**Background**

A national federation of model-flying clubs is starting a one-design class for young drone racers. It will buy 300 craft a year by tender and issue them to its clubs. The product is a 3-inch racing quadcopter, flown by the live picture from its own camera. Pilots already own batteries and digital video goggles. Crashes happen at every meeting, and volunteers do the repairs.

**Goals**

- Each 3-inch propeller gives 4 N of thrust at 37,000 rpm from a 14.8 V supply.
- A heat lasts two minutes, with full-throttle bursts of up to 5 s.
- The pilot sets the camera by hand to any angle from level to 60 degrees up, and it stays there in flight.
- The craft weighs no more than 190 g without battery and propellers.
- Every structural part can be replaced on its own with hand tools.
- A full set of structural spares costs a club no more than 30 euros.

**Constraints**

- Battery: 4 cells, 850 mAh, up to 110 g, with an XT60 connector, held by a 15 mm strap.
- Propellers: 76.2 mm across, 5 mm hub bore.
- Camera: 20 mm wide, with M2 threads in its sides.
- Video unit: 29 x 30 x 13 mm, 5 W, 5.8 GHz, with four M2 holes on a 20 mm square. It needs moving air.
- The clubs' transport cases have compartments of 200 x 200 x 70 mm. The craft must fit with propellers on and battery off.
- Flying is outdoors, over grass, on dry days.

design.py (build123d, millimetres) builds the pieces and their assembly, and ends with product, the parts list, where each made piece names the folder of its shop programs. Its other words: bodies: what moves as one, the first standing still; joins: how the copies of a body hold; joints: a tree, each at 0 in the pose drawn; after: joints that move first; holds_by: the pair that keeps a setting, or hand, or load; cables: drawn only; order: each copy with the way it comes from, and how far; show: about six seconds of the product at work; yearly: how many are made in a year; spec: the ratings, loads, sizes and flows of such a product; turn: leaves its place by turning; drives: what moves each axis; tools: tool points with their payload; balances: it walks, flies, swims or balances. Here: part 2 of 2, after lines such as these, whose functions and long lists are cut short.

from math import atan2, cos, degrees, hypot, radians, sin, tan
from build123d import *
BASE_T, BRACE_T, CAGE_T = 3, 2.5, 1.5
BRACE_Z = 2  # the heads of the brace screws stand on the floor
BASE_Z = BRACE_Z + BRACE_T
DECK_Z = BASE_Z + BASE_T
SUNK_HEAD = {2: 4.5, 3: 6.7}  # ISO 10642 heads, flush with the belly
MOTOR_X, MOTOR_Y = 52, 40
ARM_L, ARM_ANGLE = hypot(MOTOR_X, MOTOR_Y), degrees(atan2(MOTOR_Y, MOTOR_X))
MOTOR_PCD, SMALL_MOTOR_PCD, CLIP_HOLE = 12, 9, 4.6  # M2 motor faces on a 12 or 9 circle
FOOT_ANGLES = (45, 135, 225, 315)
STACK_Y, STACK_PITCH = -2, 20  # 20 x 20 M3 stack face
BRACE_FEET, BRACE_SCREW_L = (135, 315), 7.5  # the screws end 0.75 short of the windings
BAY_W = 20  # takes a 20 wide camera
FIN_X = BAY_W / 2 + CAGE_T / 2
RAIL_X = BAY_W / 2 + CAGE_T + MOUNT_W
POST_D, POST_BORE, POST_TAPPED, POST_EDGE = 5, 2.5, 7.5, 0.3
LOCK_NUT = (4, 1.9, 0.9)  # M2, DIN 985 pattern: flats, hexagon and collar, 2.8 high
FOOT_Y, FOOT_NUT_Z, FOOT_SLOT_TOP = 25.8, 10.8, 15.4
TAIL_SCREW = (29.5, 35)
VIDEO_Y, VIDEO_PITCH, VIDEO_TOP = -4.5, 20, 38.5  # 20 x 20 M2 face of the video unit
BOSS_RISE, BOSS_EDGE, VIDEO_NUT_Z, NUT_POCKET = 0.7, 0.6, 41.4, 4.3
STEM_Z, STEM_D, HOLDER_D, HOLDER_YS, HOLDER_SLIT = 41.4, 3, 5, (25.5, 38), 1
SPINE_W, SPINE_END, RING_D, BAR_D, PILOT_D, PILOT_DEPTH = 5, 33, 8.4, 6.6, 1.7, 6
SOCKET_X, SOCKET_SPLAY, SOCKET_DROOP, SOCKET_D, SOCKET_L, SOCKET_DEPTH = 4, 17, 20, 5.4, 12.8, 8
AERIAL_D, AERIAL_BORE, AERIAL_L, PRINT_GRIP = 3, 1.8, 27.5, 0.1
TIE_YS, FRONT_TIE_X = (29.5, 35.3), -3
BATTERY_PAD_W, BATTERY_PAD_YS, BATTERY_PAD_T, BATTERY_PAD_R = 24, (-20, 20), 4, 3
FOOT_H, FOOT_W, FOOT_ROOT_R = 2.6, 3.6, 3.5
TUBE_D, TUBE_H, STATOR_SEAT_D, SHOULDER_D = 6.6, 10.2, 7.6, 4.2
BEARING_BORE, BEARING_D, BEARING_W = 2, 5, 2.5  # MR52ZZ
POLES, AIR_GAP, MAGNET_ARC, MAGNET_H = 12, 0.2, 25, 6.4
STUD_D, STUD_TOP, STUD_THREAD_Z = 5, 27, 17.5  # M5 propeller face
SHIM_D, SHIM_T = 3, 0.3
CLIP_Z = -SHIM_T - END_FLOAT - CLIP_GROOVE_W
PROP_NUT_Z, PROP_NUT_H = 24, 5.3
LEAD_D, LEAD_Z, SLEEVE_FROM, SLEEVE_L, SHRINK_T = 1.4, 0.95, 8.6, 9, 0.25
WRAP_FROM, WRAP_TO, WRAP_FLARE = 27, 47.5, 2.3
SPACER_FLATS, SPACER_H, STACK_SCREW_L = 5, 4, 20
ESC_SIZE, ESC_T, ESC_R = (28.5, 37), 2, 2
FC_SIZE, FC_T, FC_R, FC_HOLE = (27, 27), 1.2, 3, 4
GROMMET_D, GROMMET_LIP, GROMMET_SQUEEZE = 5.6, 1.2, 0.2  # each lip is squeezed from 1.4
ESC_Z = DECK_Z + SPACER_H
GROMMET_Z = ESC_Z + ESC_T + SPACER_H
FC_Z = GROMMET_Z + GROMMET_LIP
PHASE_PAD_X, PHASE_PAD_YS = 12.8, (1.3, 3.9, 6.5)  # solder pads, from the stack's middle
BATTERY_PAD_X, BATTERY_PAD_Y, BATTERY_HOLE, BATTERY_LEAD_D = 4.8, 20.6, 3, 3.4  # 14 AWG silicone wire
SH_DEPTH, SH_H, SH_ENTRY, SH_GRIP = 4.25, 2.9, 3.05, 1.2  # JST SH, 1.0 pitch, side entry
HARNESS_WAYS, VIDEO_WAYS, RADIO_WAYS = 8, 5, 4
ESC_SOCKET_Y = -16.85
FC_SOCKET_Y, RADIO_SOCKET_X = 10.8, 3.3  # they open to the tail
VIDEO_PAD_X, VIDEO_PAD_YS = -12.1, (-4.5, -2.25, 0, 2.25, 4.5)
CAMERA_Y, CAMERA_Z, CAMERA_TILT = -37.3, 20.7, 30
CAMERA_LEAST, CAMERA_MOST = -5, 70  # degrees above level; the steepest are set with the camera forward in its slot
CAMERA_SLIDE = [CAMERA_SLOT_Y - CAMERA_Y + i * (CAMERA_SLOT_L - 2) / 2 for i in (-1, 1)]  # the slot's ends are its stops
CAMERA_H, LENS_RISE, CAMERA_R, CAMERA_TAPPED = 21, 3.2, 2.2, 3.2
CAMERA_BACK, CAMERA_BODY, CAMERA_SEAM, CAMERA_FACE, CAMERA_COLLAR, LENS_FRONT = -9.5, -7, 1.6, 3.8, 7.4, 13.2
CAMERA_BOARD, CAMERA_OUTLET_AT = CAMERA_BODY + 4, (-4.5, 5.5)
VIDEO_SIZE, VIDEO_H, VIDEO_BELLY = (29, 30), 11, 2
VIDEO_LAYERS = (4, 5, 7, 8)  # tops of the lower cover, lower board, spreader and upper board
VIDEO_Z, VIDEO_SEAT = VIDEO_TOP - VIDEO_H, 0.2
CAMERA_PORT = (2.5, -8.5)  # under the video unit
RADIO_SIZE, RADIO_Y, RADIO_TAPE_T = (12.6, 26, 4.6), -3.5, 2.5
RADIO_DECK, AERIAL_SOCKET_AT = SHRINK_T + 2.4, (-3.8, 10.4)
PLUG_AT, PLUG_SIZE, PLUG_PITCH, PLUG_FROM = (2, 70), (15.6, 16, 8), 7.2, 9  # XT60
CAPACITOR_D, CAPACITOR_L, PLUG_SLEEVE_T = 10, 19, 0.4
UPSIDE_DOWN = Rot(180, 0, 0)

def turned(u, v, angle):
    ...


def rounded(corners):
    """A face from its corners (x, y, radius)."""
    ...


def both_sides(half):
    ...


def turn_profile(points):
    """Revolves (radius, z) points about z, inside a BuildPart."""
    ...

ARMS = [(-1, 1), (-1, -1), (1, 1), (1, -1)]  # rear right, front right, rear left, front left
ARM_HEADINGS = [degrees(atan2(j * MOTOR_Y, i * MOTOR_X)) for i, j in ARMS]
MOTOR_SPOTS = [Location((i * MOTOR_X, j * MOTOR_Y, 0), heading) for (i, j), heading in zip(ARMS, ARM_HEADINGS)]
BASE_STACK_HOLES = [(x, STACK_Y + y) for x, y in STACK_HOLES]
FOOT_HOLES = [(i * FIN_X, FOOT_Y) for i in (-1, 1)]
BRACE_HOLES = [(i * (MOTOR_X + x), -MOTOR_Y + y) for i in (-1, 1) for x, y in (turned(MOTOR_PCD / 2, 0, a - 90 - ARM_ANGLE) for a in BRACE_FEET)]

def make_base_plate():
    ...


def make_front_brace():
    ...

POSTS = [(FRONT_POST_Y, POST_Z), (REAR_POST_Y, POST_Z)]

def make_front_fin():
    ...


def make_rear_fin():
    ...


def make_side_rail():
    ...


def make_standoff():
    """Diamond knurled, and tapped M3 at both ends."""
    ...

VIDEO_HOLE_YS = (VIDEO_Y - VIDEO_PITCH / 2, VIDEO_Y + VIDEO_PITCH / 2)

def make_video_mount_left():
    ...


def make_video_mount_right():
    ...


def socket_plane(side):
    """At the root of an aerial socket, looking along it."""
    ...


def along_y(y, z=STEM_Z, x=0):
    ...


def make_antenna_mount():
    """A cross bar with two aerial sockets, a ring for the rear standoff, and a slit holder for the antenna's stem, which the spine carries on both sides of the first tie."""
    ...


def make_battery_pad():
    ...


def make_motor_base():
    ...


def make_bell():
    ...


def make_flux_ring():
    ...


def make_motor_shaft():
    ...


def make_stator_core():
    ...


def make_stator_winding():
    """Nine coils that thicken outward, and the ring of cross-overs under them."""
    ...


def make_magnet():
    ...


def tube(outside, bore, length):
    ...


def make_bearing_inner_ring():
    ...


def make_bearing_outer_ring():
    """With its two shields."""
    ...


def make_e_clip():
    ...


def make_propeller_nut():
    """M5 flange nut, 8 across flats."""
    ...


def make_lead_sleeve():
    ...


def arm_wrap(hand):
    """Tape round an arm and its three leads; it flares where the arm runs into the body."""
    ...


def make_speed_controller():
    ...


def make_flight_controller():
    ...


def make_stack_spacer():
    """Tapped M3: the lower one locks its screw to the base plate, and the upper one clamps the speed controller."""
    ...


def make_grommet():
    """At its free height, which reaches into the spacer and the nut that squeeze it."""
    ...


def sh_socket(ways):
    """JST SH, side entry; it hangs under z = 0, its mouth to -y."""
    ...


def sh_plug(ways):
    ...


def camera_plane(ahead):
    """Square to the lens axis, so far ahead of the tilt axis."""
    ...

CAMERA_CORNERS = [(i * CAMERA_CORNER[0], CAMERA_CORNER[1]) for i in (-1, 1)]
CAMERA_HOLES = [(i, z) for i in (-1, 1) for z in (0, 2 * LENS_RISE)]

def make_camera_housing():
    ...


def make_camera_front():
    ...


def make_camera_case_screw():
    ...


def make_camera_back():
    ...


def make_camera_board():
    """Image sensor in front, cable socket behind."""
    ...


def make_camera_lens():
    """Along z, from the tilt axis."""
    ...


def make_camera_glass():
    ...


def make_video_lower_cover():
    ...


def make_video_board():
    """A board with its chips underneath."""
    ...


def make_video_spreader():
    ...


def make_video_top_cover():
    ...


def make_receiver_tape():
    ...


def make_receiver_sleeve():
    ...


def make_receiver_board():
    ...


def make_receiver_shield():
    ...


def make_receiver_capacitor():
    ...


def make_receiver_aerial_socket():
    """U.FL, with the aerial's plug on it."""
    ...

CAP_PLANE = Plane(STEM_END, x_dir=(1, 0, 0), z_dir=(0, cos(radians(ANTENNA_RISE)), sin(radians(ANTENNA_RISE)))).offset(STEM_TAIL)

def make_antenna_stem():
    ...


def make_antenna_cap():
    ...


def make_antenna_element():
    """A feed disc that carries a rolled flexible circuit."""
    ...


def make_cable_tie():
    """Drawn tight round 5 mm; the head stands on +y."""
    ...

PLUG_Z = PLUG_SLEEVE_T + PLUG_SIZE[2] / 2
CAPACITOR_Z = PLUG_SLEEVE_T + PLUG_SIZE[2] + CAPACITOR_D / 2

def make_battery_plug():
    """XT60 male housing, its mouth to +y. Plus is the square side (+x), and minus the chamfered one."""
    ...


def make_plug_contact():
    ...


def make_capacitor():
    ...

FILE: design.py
def make_plug_sleeve():
    """Shrunk over the plug and the capacitor that lies on it."""
    def hull(y, wall, size=1):
        x, low, high, r = PLUG_SIZE[0] / 2 + wall, PLUG_SLEEVE_T - wall, PLUG_SLEEVE_T + PLUG_SIZE[2] + wall, CAPACITOR_D / 2 + wall
        apex = CAPACITOR_Z + r / cos(radians(64))
        shoulder = apex - x * tan(radians(64))
        corners = both_sides([(x, low, 1 + wall), (x, shoulder, 1 + wall)])
        corners.insert(2, (0, apex, r))
        return Plane.XZ.offset(-y) * rounded([(u * size, 8 + (z - 8) * size, k * size) for u, z, k in corners])
    def plain(y, wall):
        return along_y(y, PLUG_Z) * RectangleRounded(PLUG_SIZE[0] + 2 * wall, PLUG_SIZE[2] + 2 * wall, 1 + wall, mode=Mode.PRIVATE)
    tail = PLUG_FROM + PLUG_SIZE[1] - CAPACITOR_L
    outer_tail, inner_tail = plain(CAPACITOR_L, PLUG_SLEEVE_T), plain(CAPACITOR_L, 0)
    with BuildPart() as sleeve:
        loft([hull(-3.5, PLUG_SLEEVE_T, 0.7), hull(0, PLUG_SLEEVE_T), hull(CAPACITOR_L + PLUG_SLEEVE_T, PLUG_SLEEVE_T)], ruled=True)
        extrude(outer_tail, tail)
        loft([hull(-3.5, 0, 0.7), hull(0, 0), hull(CAPACITOR_L, 0)], ruled=True, mode=Mode.SUBTRACT)
        extrude(inner_tail, tail, mode=Mode.SUBTRACT)
    return sleeve.part


# ---------------------------------------------------------------- fasteners

def cap_screw(d, length):
    head, key = {2: (3.8, 1.5), 3: (5.5, 2.5)}[d]
    with BuildPart() as screw:
        turn_profile([(0, -length), (0.38 * d, -length), (d / 2, 0.12 * d - length), (d / 2, 0), (head / 2, 0), (head / 2, 0.9 * d), (head / 2 - 0.08 * d, d), (0, d)])
        with BuildSketch(Plane.XY.offset(d)):
            RegularPolygon(key / 2, 6, major_radius=False)
        extrude(amount=-0.55 * d, mode=Mode.SUBTRACT)
    return screw.part


def sunk_screw(d, length):
    head, key = SUNK_HEAD[d], {2: 1.3, 3: 2}[d]
    with BuildPart() as screw:
        turn_profile([(0, -length), (0.4 * d, -length), (d / 2, 0.1 * d - length), (d / 2, (d - head) / 2), (head / 2, 0), (0, 0)])
        with BuildSketch():
            RegularPolygon(key / 2, 6, major_radius=False)
        extrude(amount=-0.44 * d, mode=Mode.SUBTRACT)
    return screw.part


def round_head_screw(d, length, head, high, key):
    corners = [(0, -length, 0), (0.38 * d, -length, 0), (d / 2, 0.12 * d - length, 0), (d / 2, 0, 0), (head / 2, 0, 0), (head / 2, high, 0.6 * high), (0, high, 0)]
    with BuildPart() as screw:
        revolve(Plane.XZ * rounded(corners), Axis.Z)
        with BuildSketch(Plane.XY.offset(high)):
            RegularPolygon(key / 2, 6, major_radius=False)
        extrude(amount=-0.6 * high, mode=Mode.SUBTRACT)
    return screw.part


def hex_nut(d, flats, high, collar=0):
    with BuildPart() as nut:
        with BuildSketch():
            RegularPolygon(flats / 2, 6, major_radius=False)
        extrude(amount=high)
        r, bevel = flats / 2, flats / 16
        revolve(Plane.XZ * rounded([(0, 0, 0), (r, 0, 0), (1.2 * r, 1.3 * bevel, 0), (1.2 * r, high - 1.3 * bevel, 0), (r, high, 0), (0, high, 0)]), Axis.Z, mode=Mode.INTERSECT)
        if collar:
            revolve(Plane.XZ * rounded([(0, high, 0), (r - 0.1, high, 0), (r - 0.1, high + collar, 0.4), (0, high + collar, 0)]), Axis.Z)
        Hole(d / 2)
    return nut.part


# ---------------------------------------------------------------- places

MOTORS = [Pos(0, 0, DECK_Z) * spot for spot in MOTOR_SPOTS]
ROTORS = [Pos(i * MOTOR_X, j * MOTOR_Y, DECK_Z) * Rot(0, 0, phase) for (i, j), phase in zip(ARMS, (15, 105, 35, 80))]
BEARING_ZS = (0, TUBE_H - BEARING_W)
STACK_SPOTS = [Pos(at) for at in BASE_STACK_HOLES]
VIDEO = Pos(0, VIDEO_Y, VIDEO_Z)
VIDEO_SPOTS = [Pos(i * VIDEO_PITCH / 2, y) for i in (-1, 1) for y in VIDEO_HOLE_YS]
RADIO = Pos(0, RADIO_Y, VIDEO_TOP + RADIO_TAPE_T)
CAMERA = Pos(0, CAMERA_Y, CAMERA_Z) * Rot(-CAMERA_TILT, 0, 0)
HARNESS_ENDS = [Pos(0, STACK_Y + ESC_SOCKET_Y, ESC_Z + ESC_T) * Rot(0, 180, 0), Pos(0, STACK_Y + FC_SOCKET_Y, FC_Z) * Rot(0, 0, 180)]
RADIO_SOCKET = Pos(RADIO_SOCKET_X, STACK_Y + FC_SOCKET_Y, FC_Z + FC_T) * UPSIDE_DOWN
VIDEO_SOCKET = VIDEO * Pos(0, (VIDEO_SIZE[1] - SH_DEPTH) / 2, VIDEO_LAYERS[0]) * Rot(0, 0, 180)
PLUG = Pos(*PLUG_AT)
MOTOR_SCREWS, BRACE_SCREWS = [], []
for (i, j), motor in zip(ARMS, MOTORS):
    for angle in FOOT_ANGLES:
        at = (motor * Pos(*turned(MOTOR_PCD / 2, 0, angle))).position
        braced = any(hypot(at.X - x, at.Y - y) < 0.1 for x, y in BRACE_HOLES)
        (BRACE_SCREWS if braced else MOTOR_SCREWS).append(Pos(at.X, at.Y, BRACE_Z if braced else BASE_Z) * UPSIDE_DOWN)


def upright(x):
    """The place of a cage plate whose middle is at x."""
    return Plane.YZ.offset(x - CAGE_T / 2).location


def sideways(side, x, y, z):
    """The place of a screw whose head looks outward."""
    return Plane((side * x, y, z), z_dir=(side, 0, 0)).location


if __name__ == "__main__":
    front_fin, rear_fin, side_rail, standoff = make_front_fin(), make_rear_fin(), make_side_rail(), make_standoff()
    motor_base, bell, flux_ring, shaft, magnet = make_motor_base(), make_bell(), make_flux_ring(), make_motor_shaft(), make_magnet()
    core, winding, lead_sleeve = make_stator_core(), make_stator_winding(), make_lead_sleeve()
    outer_ring, inner_ring, shim, e_clip = make_bearing_outer_ring(), make_bearing_inner_ring(), tube(SHIM_D, BEARING_BORE + 0.05, SHIM_T), make_e_clip()
    propeller_nut, nut_insert = make_propeller_nut(), tube(6.6, 4.4, 1.2)
    wrap_a, wrap_b, tie = arm_wrap(1), arm_wrap(-1), make_cable_tie()
    spacer, grommet, stack_screw, stack_nut = make_stack_spacer(), make_grommet(), sunk_screw(3, STACK_SCREW_L), hex_nut(3, 5.5, 2.4)
    motor_screw, brace_screw = (cap_screw(2, length) for length in (5, BRACE_SCREW_L))
    tail_screw, video_screw, camera_screw = (round_head_screw(2, length, 3.6, 1.1, 1.3) for length in (6, 18, 4))  # low heads: the camera's stand beside the propellers
    cage_screw, foot_screw, lock_nut = cap_screw(3, 12), sunk_screw(2, 10), hex_nut(2, *LOCK_NUT)
    harness_socket, harness_plug = sh_socket(HARNESS_WAYS), sh_plug(HARNESS_WAYS)
    case_screw, video_board, contact = make_camera_case_screw(), make_video_board(), make_plug_contact()
    assembly = Compound(children=[
        Pos(0, 0, BASE_Z) * make_base_plate(),  # Base plate-1
        Pos(0, 0, BRACE_Z) * make_front_brace(),  # Front brace-1
        *[upright(i * FIN_X) * front_fin for i in (-1, 1)],  # Front fin
        *[upright(i * FIN_X) * rear_fin for i in (-1, 1)],  # Rear fin
        *[upright(i * (RAIL_X + CAGE_T / 2)) * side_rail for i in (-1, 1)],  # Side rail
        *[sideways(1, -BAY_W / 2, y, z) * standoff for y, z in POSTS],  # Standoff
        *[sideways(i, RAIL_X + CAGE_T, y, z) * cage_screw for y, z in POSTS for i in (-1, 1)],  # Cage screw, nylon patch
        *[Pos(x, y, BASE_Z) * UPSIDE_DOWN * foot_screw for x, y in FOOT_HOLES],  # Foot screw
        *[Pos(x, y, FOOT_NUT_Z) * lock_nut for x, y in FOOT_HOLES],  # Foot nut
        Location() * make_video_mount_right(),  # Video mount right-1
        Location() * make_video_mount_left(),  # Video mount left-1
        Location() * make_antenna_mount(),  # Antenna mount-1
        *[sideways(i, BAY_W / 2 + CAGE_T, *TAIL_SCREW) * tail_screw for i in (-1, 1)],  # Antenna mount screw
        Pos(0, 0, BASE_Z - BATTERY_PAD_T) * make_battery_pad(),  # Battery pad-1
        *[at * motor_base for at in MOTORS],  # Motor base
        *[at * core for at in MOTORS],  # Stator core
        *[at * winding for at in MOTORS],  # Stator winding
        *[at * lead_sleeve for at in MOTORS],  # Lead sleeve
        *[at * Pos(0, 0, z) * outer_ring for at in MOTORS for z in BEARING_ZS],  # Bearing outer ring
        *[at * Pos(0, 0, z) * inner_ring for at in ROTORS for z in BEARING_ZS],  # Bearing inner ring
        *[at * bell for at in ROTORS],  # Bell
        *[at * flux_ring for at in ROTORS],  # Flux ring
        *[at * Rot(0, 0, k * 360 / POLES) * magnet for at in ROTORS for k in range(POLES)],  # Rotor magnet
        *[at * shaft for at in ROTORS],  # Motor shaft
        *[at * Pos(0, 0, z) * shim for at in ROTORS for z in (-SHIM_T, TUBE_H)],  # Shim
        *[Pos(at.position) * Pos(0, 0, CLIP_Z) * e_clip for at in ROTORS],  # E-clip
        *[at * Pos(0, 0, PROP_NUT_Z) * propeller_nut for at in ROTORS],  # Propeller nut
        *[at * Pos(0, 0, PROP_NUT_Z + PROP_NUT_H - 1.5) * nut_insert for at in ROTORS],  # Propeller nut insert
        *[at * motor_screw for at in MOTOR_SCREWS],  # Motor screw, thread lock
        *[at * brace_screw for at in BRACE_SCREWS],  # Brace screw, thread lock
        *[Rot(0, 0, ARM_HEADINGS[k]) * wrap_a for k in (1, 2)],  # Arm wrap A
        *[Rot(0, 0, ARM_HEADINGS[k]) * wrap_b for k in (0, 3)],  # Arm wrap B
        *[at * Pos(0, 0, BASE_Z) * UPSIDE_DOWN * stack_screw for at in STACK_SPOTS],  # Stack screw
        *[at * Pos(0, 0, z) * spacer for z in (DECK_Z, ESC_Z + ESC_T) for at in STACK_SPOTS],  # Stack spacer
        Pos(0, STACK_Y, ESC_Z) * make_speed_controller(),  # Speed controller-1
        *[at * Pos(0, 0, GROMMET_Z) * grommet for at in STACK_SPOTS],  # Grommet
        Pos(0, STACK_Y, FC_Z) * make_flight_controller(),  # Flight controller-1
        *[at * harness_socket for at in HARNESS_ENDS],  # Harness socket
        *[at * harness_plug for at in HARNESS_ENDS],  # Harness plug
        RADIO_SOCKET * sh_socket(RADIO_WAYS),  # Receiver socket-1
        RADIO_SOCKET * sh_plug(RADIO_WAYS),  # Receiver plug-1
        *[at * Pos(0, 0, FC_Z + FC_T + GROMMET_LIP) * stack_nut for at in STACK_SPOTS],  # Stack nut
        VIDEO * make_video_lower_cover(),  # Video unit lower cover-1
        *[VIDEO * Pos(0, 0, z) * video_board for z in VIDEO_LAYERS[::2]],  # Video unit board
        VIDEO * make_video_spreader(),  # Video unit spreader-1
        VIDEO * make_video_top_cover(),  # Video unit top cover-1
        VIDEO_SOCKET * sh_socket(VIDEO_WAYS),  # Video unit socket-1
        VIDEO_SOCKET * sh_plug(VIDEO_WAYS),  # Video plug-1
        *[at * Pos(0, 0, VIDEO_Z + VIDEO_SEAT) * UPSIDE_DOWN * video_screw for at in VIDEO_SPOTS],  # Video screw
        *[at * Pos(0, 0, VIDEO_NUT_Z) * lock_nut for at in VIDEO_SPOTS],  # Video nut
        Pos(0, RADIO_Y, VIDEO_TOP) * make_receiver_tape(),  # Receiver tape-1
        RADIO * make_receiver_sleeve(),  # Receiver sleeve-1
        RADIO * make_receiver_board(),  # Receiver board-1
        RADIO * Pos(0, -2.5, RADIO_DECK) * make_receiver_shield(),  # Receiver shield-1
        RADIO * Pos(2.6, 10.2, RADIO_DECK) * make_receiver_capacitor(),  # Receiver capacitor-1
        RADIO * Pos(*AERIAL_SOCKET_AT, RADIO_DECK) * make_receiver_aerial_socket(),  # Receiver aerial socket-1
        CAMERA * make_camera_housing(),  # Camera housing-1
        CAMERA * make_camera_front(),  # Camera front-1
        CAMERA * make_camera_back(),  # Camera back-1
        CAMERA * make_camera_board(),  # Camera board-1
        CAMERA * camera_plane(0).location * make_camera_lens(),  # Camera lens-1
        CAMERA * camera_plane(0).location * make_camera_glass(),  # Camera glass-1
        *[CAMERA * camera_plane(CAMERA_FACE - 1.3).location * Pos(at) * case_screw for at in CAMERA_CORNERS],  # Camera case screw
        *[sideways(i, BAY_W / 2 + CAGE_T, CAMERA_Y, CAMERA_Z) * camera_screw for i in (-1, 1)],  # Camera screw
        Location() * make_antenna_stem(),  # Antenna stem-1
        CAP_PLANE.location * make_antenna_cap(),  # Antenna cap-1
        CAP_PLANE.location * make_antenna_element(),  # Antenna element-1
        socket_plane(-1).offset(SOCKET_L - SOCKET_DEPTH).location * tube(AERIAL_D, AERIAL_BORE, AERIAL_L),  # Aerial tube-1
        *[along_y(y).location * Rot(0, 0, 172) * tie for y in TIE_YS],  # Cable tie
        Pos(FRONT_TIE_X, *POSTS[0]) * Rot(55, 0, 0) * Rot(0, 90, 0) * tie,  # Cable tie-3
        PLUG * make_battery_plug(),  # Battery plug-1
        *[PLUG * along_y(PLUG_FROM, PLUG_Z, i * PLUG_PITCH / 2).location * contact for i in (-1, 1)],  # Plug contact
        PLUG * along_y(0, CAPACITOR_Z).location * make_capacitor(),  # Capacitor-1
        PLUG * make_plug_sleeve(),  # Plug sleeve-1
    ])


# ---------------------------------------------------------------- product

CARBON = {"material": "phenolic laminate", "finish": "#343437 plastic"}
RED_PRINT = {"material": "PA12", "finish": "#e8202a plastic"}
BLACK, SILVER, BLACK_ANODISED, RED_ANODISED = "#1c1c1e plastic", "#c9cacb paint", "#232326 anodised", "#e04458 anodised"
MOTOR = "brushless outrunner motor 1606, 3300 rpm/V, 14.8 V 21.5 A, sensorless, balanced, M5 propeller stud"
LOCK_NUT_M2 = "nyloc lock nut M2, DIN 985 pattern, 2.8 high"
PROPELLER_NUT = "nyloc flange lock nut M5, aluminium, nylon-insert"
VIDEO_UNIT = "digital HD video unit 5.8 GHz, 7.4 to 26.4 V, 5 W"
RECEIVER = "radio receiver 5 V 0.3 W, sleeved"
CAMERA_UNIT = "HD FPV camera, 20 wide"
ANTENNA = "video antenna 5.8 GHz with coaxial lead"
XT60 = "battery plug XT60 male, 60 A"


def thread(male, d, pitch, start, end):
    return {"male": male, "d": d, "pitch": pitch, "from": list(start), "to": list(end)}


def copies(name, count, first=1):
    return [f"{name}-{k}" for k in range(first, first + count)]


def bought(name, finish, material, grams=None, **more):
    return {"bought": name, "finish": finish, "material": material, **({"grams": grams} if grams else {}), **more}


PIECES = {
    "Base plate": {"folder": "base_plate", **CARBON},
    "Front brace": {"folder": "front_brace", **CARBON},
    "Front fin": {"folder": "front_fin", **CARBON},
    "Rear fin": {"folder": "rear_fin", **CARBON},
    "Side rail": {"folder": "side_rail", **CARBON},
    "Video mount left": {"folder": "video_mount_left", **RED_PRINT},
    "Video mount right": {"folder": "video_mount_right", **RED_PRINT},
    "Antenna mount": {"folder": "antenna_mount", **RED_PRINT},
    "Battery pad": {"folder": "battery_pad", "material": "rubber EPDM", "finish": "black rubber"},
    "Speed controller": {"folder": "speed_controller", "material": "FR4", "finish": BLACK},
    "Flight controller": {"folder": "flight_controller", "material": "FR4", "finish": BLACK},
    "Standoff": bought("knurled aluminium standoff M3 x 20, 5 round, tapped both ends", BLACK_ANODISED, "aluminium 6061-T6",
                       threads=[thread(False, 3, 0.5, (0, 0, 0), (0, 0, POST_TAPPED)), thread(False, 3, 0.5, (0, 0, BAY_W), (0, 0, BAY_W - POST_TAPPED))]),
    "Motor base": bought(MOTOR, RED_ANODISED, "aluminium 6061-T6", 1.1, threads=[thread(False, 2, 0.4, (*at, 0), (*at, FOOT_H)) for at in (turned(MOTOR_PCD / 2, 0, a) for a in FOOT_ANGLES)]),
    "Stator core": bought(MOTOR, "#6c7f62 paint", "electrical steel M270-35A", 3.1),
    "Stator winding": bought(MOTOR, "copper", "copper", 3.2),
    "Bell": bought(MOTOR, BLACK_ANODISED, "aluminium 7075-T6", 1.9, threads=[thread(True, STUD_D, 0.8, (0, 0, STUD_TOP), (0, 0, STUD_THREAD_Z))]),
    "Flux ring": bought(MOTOR, "blackened steel", "mild steel S235", 3.4),
    "Rotor magnet": bought(MOTOR, "nickel", "steel", 0.19),
    "Motor shaft": bought(MOTOR, "stainless steel", "stainless steel 420", 0.4),
    "Bearing outer ring": bought(MOTOR, "steel", "bearing steel 100Cr6", 0.13),
    "Bearing inner ring": bought(MOTOR, "steel", "bearing steel 100Cr6", 0.06),
    "Shim": bought(MOTOR, "brass", "brass C260", 0.01),
    "E-clip": bought(MOTOR, "blackened steel", "spring steel", 0.03),
    "Lead sleeve": bought("heat-shrink sleeve 4.8, 9 long", "#303032 plastic", "rubber"),
    "Propeller nut": bought(PROPELLER_NUT, RED_ANODISED, "aluminium 6061-T6", threads=[thread(False, STUD_D, 0.8, (0, 0, 0), (0, 0, PROP_NUT_H - 1.5))]),
    "Propeller nut insert": bought(PROPELLER_NUT, "#d9ccd6 plastic", "PA6"),
    "Motor screw, thread lock": {"bought": "ISO4762 M2x5", "finish": "blackened steel"},
    "Brace screw, thread lock": bought("socket head cap screw M2x7.5, class 12.9", "blackened steel", "alloy steel 42CrMo4", threads=[thread(True, 2, 0.4, (0, 0, 0), (0, 0, -BRACE_SCREW_L))]),
    "Cage screw, nylon patch": {"bought": "ISO4762 M3x12", "finish": "blackened steel"},  # ordered with a DIN 267-28 patch
    "Foot screw": {"bought": "ISO10642 M2x10", "finish": "blackened steel"},
    "Video screw": bought("button head screw M2x18, black oxide", "blackened steel", "stainless steel 304", threads=[thread(True, 2, 0.4, (0, 0, 0), (0, 0, -18))]),
    "Camera screw": bought("button head screw M2x4, black oxide", "blackened steel", "stainless steel 304", threads=[thread(True, 2, 0.4, (0, 0, 0), (0, 0, -4))]),
    **{name: bought(LOCK_NUT_M2, "stainless steel", "stainless steel 304", threads=[thread(False, 2, 0.4, (0, 0, 0), (0, 0, LOCK_NUT[1]))]) for name in ("Foot nut", "Video nut")},
    "Antenna mount screw": bought("button head screw M2x6", "stainless steel", "stainless steel 304", threads=[thread(True, 2, -0.4, (0, 0, 0), (0, 0, -6))]),  # a machine screw that forms its thread in the print
    "Stack screw": {"bought": f"ISO10642 M3x{STACK_SCREW_L}", "finish": "blackened steel"},
    "Stack nut": bought("self-locking nylon nut M3", BLACK, "PA6", threads=[thread(False, 3, 0.5, (0, 0, 0), (0, 0, 2.4))]),
    "Stack spacer": bought("nylon hexagon standoff M3 x 4, tapped through", BLACK, "PA6", threads=[thread(False, 3, 0.5, (0, 0, 0), (0, 0, SPACER_H))]),
    "Grommet": bought("silicone grommet M3 for a 4 mm hole, 4 high", "#b8262e rubber", "silicone"),
    "Harness socket": bought("JST SH socket SM08B-SRSS-TB", "#ddd3b8 plastic", "PA6"),
    "Harness plug": bought("JST SH plug SHR-08V-S", "white plastic", "PA6"),
    "Receiver socket": bought("JST SH socket SM04B-SRSS-TB", "#ddd3b8 plastic", "PA6"),
    "Receiver plug": bought("JST SH plug SHR-04V-S", "white plastic", "PA6"),
    "Video plug": bought("JST SH plug SHR-05V-S", "white plastic", "PA6"),
    "Arm wrap A": bought("PVC tape 20 wide, wound", "#2e2e30 plastic", "PVC", flexible=True),
    "Arm wrap B": bought("PVC tape 20 wide, wound the other way", "#2e2e30 plastic", "PVC", flexible=True),
    "Cable tie": bought("cable tie 2.5 x 100, trimmed", BLACK, "PA6", flexible=True),
    "Video unit lower cover": bought(VIDEO_UNIT, SILVER, "aluminium 6061-T6", 6),
    "Video unit board": bought(VIDEO_UNIT, "#26302a plastic", "FR4", 2.8),
    "Video unit spreader": bought(VIDEO_UNIT, SILVER, "aluminium 6061-T6", 3),
    "Video unit top cover": bought(VIDEO_UNIT, SILVER, "aluminium 6061-T6", 4.4),
    "Video unit socket": bought(VIDEO_UNIT, "#ddd3b8 plastic", "PA6", 0.1),
    "Receiver tape": bought("double-sided foam tape", "#d8d8d8 plastic", "foam"),
    "Receiver sleeve": bought(RECEIVER, "clear", "PVC", 0.3),
    "Receiver board": bought(RECEIVER, "#8fc4a8 plastic", "FR4", 1),
    "Receiver shield": bought(RECEIVER, "white paint", "nickel silver", 0.3),
    "Receiver capacitor": bought(RECEIVER, "#efe0a0 plastic", "bakelite", 0.1),
    "Receiver aerial socket": bought(RECEIVER, "gold", "brass C260", 0.05),
    "Camera housing": bought(CAMERA_UNIT, SILVER, "aluminium A380", 3, threads=[thread(False, 2, 0.4, (i * BAY_W / 2, 0, z), (i * (BAY_W / 2 - CAMERA_TAPPED), 0, z)) for i, z in CAMERA_HOLES]),
    "Camera front": bought(CAMERA_UNIT, SILVER, "aluminium A380", 1.4),
    "Camera back": bought(CAMERA_UNIT, BLACK, "ABS", 0.6),
    "Camera board": bought(CAMERA_UNIT, "#26302a plastic", "FR4", 0.8),
    "Camera lens": bought(CAMERA_UNIT, "#242427 plastic", "ABS", 2),
    "Camera glass": bought(CAMERA_UNIT, "#0b0b12 paint", "glass", 0.3),
    "Camera case screw": bought(CAMERA_UNIT, "#6b665c paint", "stainless steel 304"),
    "Antenna stem": bought(ANTENNA, BLACK, "PVC", 0.8),
    "Antenna cap": bought(ANTENNA, "#6f6864 clear plastic", "PC", 1.2),
    "Antenna element": bought(ANTENNA, "#7d7672 plastic", "FR4", 1),
    "Aerial tube": bought("aerial tube 3 x 1.8, 27.5 long", "#3a3a3c plastic", "PA6"),
    "Battery plug": bought(XT60, "#f0b400 plastic", "PA6", 1.3),
    "Plug contact": bought(XT60, "gold", "brass C360", 1.1),
    "Capacitor": bought("electrolytic capacitor 1000 uF 25 V, low ESR", BLACK, "aluminium 1050-H14", 2.4),
    "Plug sleeve": bought("heat-shrink sleeve 25, 28 long", "#39393b plastic", "rubber"),
}

ROTOR_NAMES = ["rotor rear right", "rotor front right", "rotor rear left", "rotor front left"]
ROTOR_HANDS = (-1, 1, 1, -1)  # diagonal pairs turn the same way
CAMERA_PARTS = [f"Camera {part}-1" for part in ("housing", "front", "back", "board", "lens", "glass")] + copies("Camera case screw", 2)
VIDEO_PARTS = [f"Video unit {part}-1" for part in ("lower cover", "spreader", "top cover", "socket")] + copies("Video unit board", 2)
RADIO_PARTS = [f"Receiver {part}-1" for part in ("sleeve", "board", "shield", "capacitor", "aerial socket")]
ANTENNA_PARTS = [f"Antenna {part}-1" for part in ("stem", "cap", "element")]
WRAPS = copies("Arm wrap A", 2) + copies("Arm wrap B", 2)
UP, DOWN, LEFT, RIGHT, AHEAD, ASTERN = [0, 0, 1], [0, 0, -1], [1, 0, 0], [-1, 0, 0], [0, -1, 0], [0, 1, 0]


def of_motor(name, k, count=1):
    return copies(name, count, k * count + 1)


def rotor_parts(k):
    counts = {"Bell": 1, "Flux ring": 1, "Rotor magnet": POLES, "Motor shaft": 1, "Bearing inner ring": 2, "Shim": 2, "E-clip": 1}
    return [copy for name, count in counts.items() for copy in of_motor(name, k, count)]


def stator_parts(k):
    counts = {"Motor base": 1, "Stator core": 1, "Stator winding": 1, "Bearing outer ring": 2}
    return [copy for name, count in counts.items() for copy in of_motor(name, k, count)]


def propeller_nut_parts(k):
    return of_motor("Propeller nut", k) + of_motor("Propeller nut insert", k)


def put(names, way=None, travel=None):
    return {"put": [names] if isinstance(names, str) else names, **({"from": way, "travel": travel} if way else {})}


ORDER = [
    put("Base plate-1"),
    *(put(stator_parts(k) + rotor_parts(k), UP, 10) for k in range(4)),
    {"group": "nose", "steps": [put("Front brace-1"), {"put": copies("Front fin", 2), "path": [[0, -7, 0], [0, 0, 10]]}]},
    put("@nose", AHEAD, 45),
    put(copies("Motor screw, thread lock", len(MOTOR_SCREWS)), DOWN, 8),
    put(copies("Brace screw, thread lock", len(BRACE_SCREWS)), DOWN, 10),
    put(copies("Stack screw", 4), DOWN, 24),
    put(copies("Stack spacer", 4), UP, 20),
    {"group": "speed controller", "steps": [put("Speed controller-1"), put("Harness socket-1", UP, 5)]},
    put("@speed controller", UP, 16),
    {"put": copies("Lead sleeve", 4), "in_place": "threaded"},
    {"put": WRAPS, "in_place": "wound"},
    put(copies("Stack spacer", 4, 5), UP, 14),
    # The battery leads are soldered while their pads lie open, before the harness goes in.
    {"group": "battery plug", "steps": [put(["Battery plug-1", *copies("Plug contact", 2)]), put("Capacitor-1", UP, 5), {"put": ["Plug sleeve-1"], "in_place": "threaded"}]},
    put("@battery plug", UP, 10),
    put("Harness plug-1", AHEAD, 5),
    # The video lead is soldered to the flight controller on the bench.
    {"group": "flight controller", "steps": [put("Flight controller-1"), put("Harness socket-2", DOWN, 5), put("Receiver socket-1", UP, 5), put(copies("Grommet", 4), UP, 5)]},
    put("@flight controller", UP, 10),
    put(copies("Stack nut", 4), UP, 6),
    put("Harness plug-2", ASTERN, 5),
    put(CAMERA_PARTS, AHEAD, 45),
    put("Camera screw-1", RIGHT, 6),
    put("Camera screw-2", LEFT, 6),
    {"group": "tail", "steps": [put("Antenna mount-1"), put("Standoff-2", LEFT, 22), put("Rear fin-1", RIGHT, 5), put("Rear fin-2", LEFT, 5),
                                put("Antenna mount screw-1", RIGHT, 8), put("Antenna mount screw-2", LEFT, 8)]},
    put("@tail", UP, 20),
    put("Foot nut-1", RIGHT, 6),
    put("Foot nut-2", LEFT, 6),
    put(copies("Foot screw", 2), DOWN, 12),
    {"group": "video unit", "steps": [put(VIDEO_PARTS), put(["Video mount right-1", "Video mount left-1"], UP, 6), put(copies("Video nut", 4), UP, 6), put(copies("Video screw", 4), DOWN, 20)]},
    put("@video unit", UP, 25),
    put("Side rail-1", RIGHT, 6),
    put("Cage screw, nylon patch-3", RIGHT, 14),
    put("Standoff-1", UP, 10),
    put("Cage screw, nylon patch-1", RIGHT, 14),
    put("Side rail-2", LEFT, 6),
    put(["Cage screw, nylon patch-2", "Cage screw, nylon patch-4"], LEFT, 14),
    put("Video plug-1", ASTERN, 5),
    put("Receiver tape-1", UP, 10),
    put(RADIO_PARTS, UP, 10),
    put("Receiver plug-1", ASTERN, 5),
    put(ANTENNA_PARTS, ASTERN, 20),
    put("Aerial tube-1", list(socket_plane(-1).z_dir), 12),
    {"put": copies("Cable tie", 3), "in_place": "tied"},
    put("Battery pad-1", DOWN, 6),
    *(put(propeller_nut_parts(k), UP, 8) for k in range(4)),
]


def cable(d, colour, *points):
    """Points are (place, direction) on the frame, or (body, place, direction)."""
    return {"d": d, "finish": f"{colour} rubber", "through": [[p[0] if len(p) == 3 else "frame", list(p[-2]), list(p[-1])] for p in points]}


def motor_lead(k, lane):
    """From the winding, through sleeve and wrap, to its pad; lane 0 is nearest the craft's waist."""
    i, j = ARMS[k]
    across, pad_y = (lane - 1) * (LEAD_D + 0.1), STACK_Y + j * PHASE_PAD_YS[lane]
    def on_arm(along, z, slope=0):
        x, y = turned(along, across, ARM_ANGLE)
        return (i * x, j * y, DECK_Z + z), (-i * MOTOR_X / ARM_L, -j * MOTOR_Y / ARM_L, slope)
    return cable(LEAD_D, "black", on_arm(ARM_L - 5.4, 2.1, -0.8), on_arm(ARM_L - SLEEVE_FROM, LEAD_Z), on_arm(WRAP_FROM, LEAD_Z),
                 ((i * (PHASE_PAD_X + 5 - 0.6 * lane), pad_y + j * 4.2, ESC_Z + 0.6), (-0.4 * i, -0.65 * j, 0.9)),
                 ((i * PHASE_PAD_X, pad_y, ESC_Z + ESC_T + LEAD_D / 2), (-0.8 * i, -0.6 * j, -0.15)))

def battery_leads(side, colour):
    """Plus runs on the +x side, to the square side of the plug."""
    x, y = PLUG_AT[0] + side * PLUG_PITCH / 2, PLUG_AT[1]
    lead = cable(BATTERY_LEAD_D, colour, ((side * BATTERY_PAD_X, STACK_Y + BATTERY_PAD_Y, ESC_Z + ESC_T + BATTERY_LEAD_D / 2), ASTERN), ((side * 4, 27, 14.6), (-0.1 * side, 1, -0.15)), ((side * 2.6, 45, 10), (0, 1, -0.25)),
                 ((x - side * 0.3, y - 4, PLUG_Z + 0.8), (0, 1, -0.15)), ((x, y + PLUG_FROM - 2, PLUG_Z), ASTERN))
    leg = cable(0.7, colour, ((PLUG_AT[0] + side * 2, y, CAPACITOR_Z - 1.2), (0, -1, -0.3)), ((PLUG_AT[0] + side * 2.5, y - 2.2, CAPACITOR_Z - 3.8), DOWN),
                ((x - side * 0.6, y + 1, PLUG_Z + 2.7), ASTERN), ((x, y + PLUG_FROM - 2.5, PLUG_Z + 2.4), ASTERN))
    return [lead, leg]


def plug_exit(socket, ways, k):
    """Where wire k, counted toward +x, leaves the back of a JST SH plug."""
    at = (socket * Pos(0, -SH_DEPTH / 2 - SH_GRIP, -SH_H / 2)).position
    return at.X + k - (ways - 1) / 2, at.Y, at.Z


def harness_wire(k, colour):
    """From the speed controller's front, back between the boards, and round into the flight controller's tail: 55 long, and slack enough to leave the grommets free."""
    (x, front, low), end = (plug_exit(at, HARNESS_WAYS, k) for at in HARNESS_ENDS)
    r, rear, lift = 1.85, end[1] + 3.4, 0.3
    top = low + lift + 2 * r
    return cable(0.6, colour, ((x, front, low), AHEAD), ((x, front - r, low + r), UP), ((x, front, low + 2 * r), ASTERN), ((x, -15.5, 17.3), (0, 1, -0.25)), ((x, -3, 15.7), (0, 1, -0.06)),
                 ((x, rear, low + lift), ASTERN), ((x, rear + r, low + lift + r), UP), ((x, rear, top), AHEAD), ((x, (rear + end[1]) / 2, (top + end[2]) / 2), (0, -0.6, -0.8)), (end, AHEAD))


def video_wire(k, colour):
    """From its pad, back under the video unit, and round into its socket."""
    y, (x, plug_y, plug_z) = STACK_Y + VIDEO_PAD_YS[k], plug_exit(VIDEO_SOCKET, VIDEO_WAYS, VIDEO_WAYS - 1 - k)
    z = VIDEO_Z - VIDEO_BELLY - 0.9
    r = (plug_z - z) / 2
    return cable(0.9, colour, ((VIDEO_PAD_X, y, FC_Z + FC_T + 0.45), (1, 0, 0.6)), ((-6.5, y, z - 0.3), (1, 0, 0.25)), ((x, y + x + 6.5, z), ASTERN),
                 ((x, plug_y + 1, z), ASTERN), ((x, plug_y + 1 + r, z + r), UP), ((x, plug_y + 1, plug_z), AHEAD), ((x, plug_y, plug_z), AHEAD))


def radio_wire(k, colour):
    """Down behind the standoff, out to the left above the camera's reach, back along the video unit's lower edge, and round into the flight controller's tail."""
    front, lane, end = VIDEO_Y - VIDEO_SIZE[1] / 2, 0.85 * (k - 1.5), plug_exit(RADIO_SOCKET, RADIO_WAYS, k)
    return cable(0.8, colour, ((2 - lane, RADIO_Y - RADIO_SIZE[1] / 2 + 0.5, VIDEO_TOP + RADIO_TAPE_T + RADIO_SIZE[2] / 2 + 0.3), AHEAD), ((2.4 - lane, front - 0.8, VIDEO_TOP + 0.3), DOWN),
                 ((9.5 - 0.5 * lane, front - 0.9, 32 - 0.87 * lane), (0.87, 0, -0.5)), ((15.9, front + 2.6, 28 - lane), (0.1, 1, -0.2)), ((15.3, 7, 27.6 - lane), (0, 1, -0.1)),
                 ((10 + 0.3 * lane, 17.4 - 0.8 * lane, 23.6 - 0.6 * lane), (-1, 0.1, -0.3)), (end, AHEAD))


def camera_lead():
    """A loop under the video unit gives it slack for the whole tilt and slide."""
    x0, x1, port_y, z = CAMERA_OUTLET_AT[0], CAMERA_PORT[0], VIDEO_Y + CAMERA_PORT[1], VIDEO_Z - VIDEO_BELLY - 2.5
    bend = (x1 - x0) / 2
    outlet = Plane(CAMERA_OUTLET)
    return cable(1, "black", *(("camera", outlet.offset(inward).origin, -outlet.z_dir) for inward in (CAMERA_BOARD - 1.2 - CAMERA_BACK, 0)), ((x0, -15, z - 1.4), (0, 1, 0.3)), ((x0, 0, z), ASTERN), ((x0 + bend, bend, z), LEFT), ((x1, 0, z), AHEAD),
                 ((x1, port_y + 4, z), AHEAD), ((x1, port_y, z + 4), UP), ((x1, port_y, VIDEO_Z + VIDEO_LAYERS[0]), UP))


# Rails. Battery, 14.8 V (16.8 full), about 20 A in flight and 60 A, the speed controller's cap, in bursts of up to 5 s, which warm the 14 AWG leads by 22 K: plug and capacitor, leads, speed controller;
# through the harness to the flight controller, and from its side pads to the video unit's socket (0.4 A). 12 V, 20 mA from the speed controller's regulator: gate drivers.
# 5 V, 1 A from the flight controller's converter: receiver, through its socket. 3.3 V: one regulator on each board.
# Each motor: three leads to its own bridge on the speed controller (capped at 15 A), which senses the rotor by back-EMF; its signal comes through the harness.
# Camera: coaxial bundle from the video unit. Video unit and receiver: a serial port each. The transmitter disarms the motors, and the plug isolates; there is no fuse.
CAMERA_OUTLET = CAMERA * camera_plane(CAMERA_BACK).location * Pos(CAMERA_OUTLET_AT)
CABLES = [
    *(motor_lead(k, lane) for k in range(4) for lane in range(3)),
    *battery_leads(-1, "black"), *battery_leads(1, "red"),
    *(harness_wire(k, colour) for k, colour in enumerate(("red", "black", "yellow", "white", "white", "white", "white", "black"))),
    *(video_wire(k, colour) for k, colour in enumerate(("white", "yellow", "white", "red", "black"))),
    *(radio_wire(k, colour) for k, colour in enumerate(("black", "red", "white", "yellow"))),
    camera_lead(),
    cable(1.3, "black", ((-5.5, VIDEO_Y + VIDEO_SIZE[1] / 2, VIDEO_Z + VIDEO_LAYERS[3]), (0, 0.6, 1)), ((-5.2, 13.5, 41), (0, 0.6, 1)), ((-2.5, 19, 44.3), (0.5, 1, -0.1)),
          ((0, HOLDER_YS[0], STEM_Z + 0.3), (0, 1, -0.3))),
    cable(1, "black", ((RADIO * Pos(*AERIAL_SOCKET_AT, RADIO_DECK + 0.6)).position, (0.15, 1, -0.1)), ((-3.2, 17.5, 42.3), (-0.12, 1, -0.45)),
          (socket_plane(-1).offset(-BAR_D / 2).origin, socket_plane(-1).z_dir), (socket_plane(-1).origin, socket_plane(-1).z_dir),
          (socket_plane(-1).offset(SOCKET_L - SOCKET_DEPTH + AERIAL_L - 1).origin, socket_plane(-1).z_dir)),
]


def spin(turns):
    return {name: hand * 360 * turns for name, hand in zip(ROTOR_NAMES, ROTOR_HANDS)}


product = {
    "name": "3-inch HD FPV racing quadcopter",
    "yearly": 300,
    "pieces": PIECES,
    "bodies": {"frame": ["Base plate-1"], **{name: rotor_parts(k) + propeller_nut_parts(k) for k, name in enumerate(ROTOR_NAMES)}, "camera": CAMERA_PARTS + copies("Camera screw", 2)},
    "joins": [
        *([wrap, "Base plate-1", "glue"] for wrap in WRAPS),  # by the tape's own adhesive
        ["Battery pad-1", "Base plate-1", "glue"],
        ["Harness socket-1", "Speed controller-1", "solder"], ["Harness socket-2", "Flight controller-1", "solder"], ["Receiver socket-1", "Flight controller-1", "solder"],
        # The plugs are held by their friction ribs and contacts, and pulled by hand
        ["Harness plug-1", "Harness socket-1", "press"], ["Harness plug-2", "Harness socket-2", "press"], ["Receiver plug-1", "Receiver socket-1", "press"], ["Video plug-1", "Video unit socket-1", "press"],
        ["Receiver tape-1", "Video unit top cover-1", "glue"], ["Receiver sleeve-1", "Receiver tape-1", "glue"],
        ["Antenna stem-1", "Antenna mount-1", "press"],  # pushed into the slit holder, which the two ties then draw shut
        ["Aerial tube-1", "Antenna mount-1", "press"],  # gripped by the spring of the slit socket
        ["Cable tie-1", "Antenna mount-1", "tie"], ["Cable tie-2", "Antenna mount-1", "tie"], ["Cable tie-3", "Standoff-1", "tie"],
        ["Plug sleeve-1", "Battery plug-1", "press"],  # shrunk on with hot air
    ],
    "joints": [
        *({"name": name, "type": "hinge", "on": "frame", "moves": name, "at": [i * MOTOR_X, j * MOTOR_Y, DECK_Z + TUBE_H / 2], "axis": UP} for name, (i, j) in zip(ROTOR_NAMES, ARMS)),
        {"name": "camera tilt", "type": "turn-slide", "on": "frame", "moves": "camera", "at": [0, CAMERA_Y, CAMERA_Z], "axis": ASTERN, "about": RIGHT,
         "range": {"turn": [CAMERA_LEAST - CAMERA_TILT, CAMERA_MOST - CAMERA_TILT], "slide": CAMERA_SLIDE},
         "after": {"camera tilt.slide": -4}, "holds_by": ["Camera housing-1", "Front fin-1"]},
    ],
    "drives": [{"joint": name, "by": [f"Stator core-{k + 1}", f"Flux ring-{k + 1}"], "rated": 0.03, "peak": 0.055, "speed": 220000, "brake": False} for k, name in enumerate(ROTOR_NAMES)],
    "tools": [{"on": "Battery pad-1", "at": [0, STACK_Y, BASE_Z - BATTERY_PAD_T], "payload_kg": 0.11}],  # the pilot straps a 4-cell 850 mAh pack on here, through the two slots
    "balances": True,
    "cables": CABLES,
    "order": ORDER,
    "show": [{"move": {"camera tilt.turn": -CAMERA_TILT}, "seconds": 0.8}, {"move": {"camera tilt.turn": 15}, "seconds": 0.8}, {"move": spin(1), "seconds": 1.2},
             {"move": spin(9), "seconds": 3, "steady": True}, {"move": {"camera tilt.turn": 0}, "seconds": 0.5}],
    # grams: an estimate from the frame's 35 g and the parts' masses, without propellers and battery
    "spec": {"grams": 155, "volts": 14.8, "rpm": 37000, "use": "vehicle, outdoor",
             "loads": [{"on": bell, "newtons": 4, "way": UP} for bell in copies("Bell", 4)]},  # a 3-inch propeller's full thrust
}
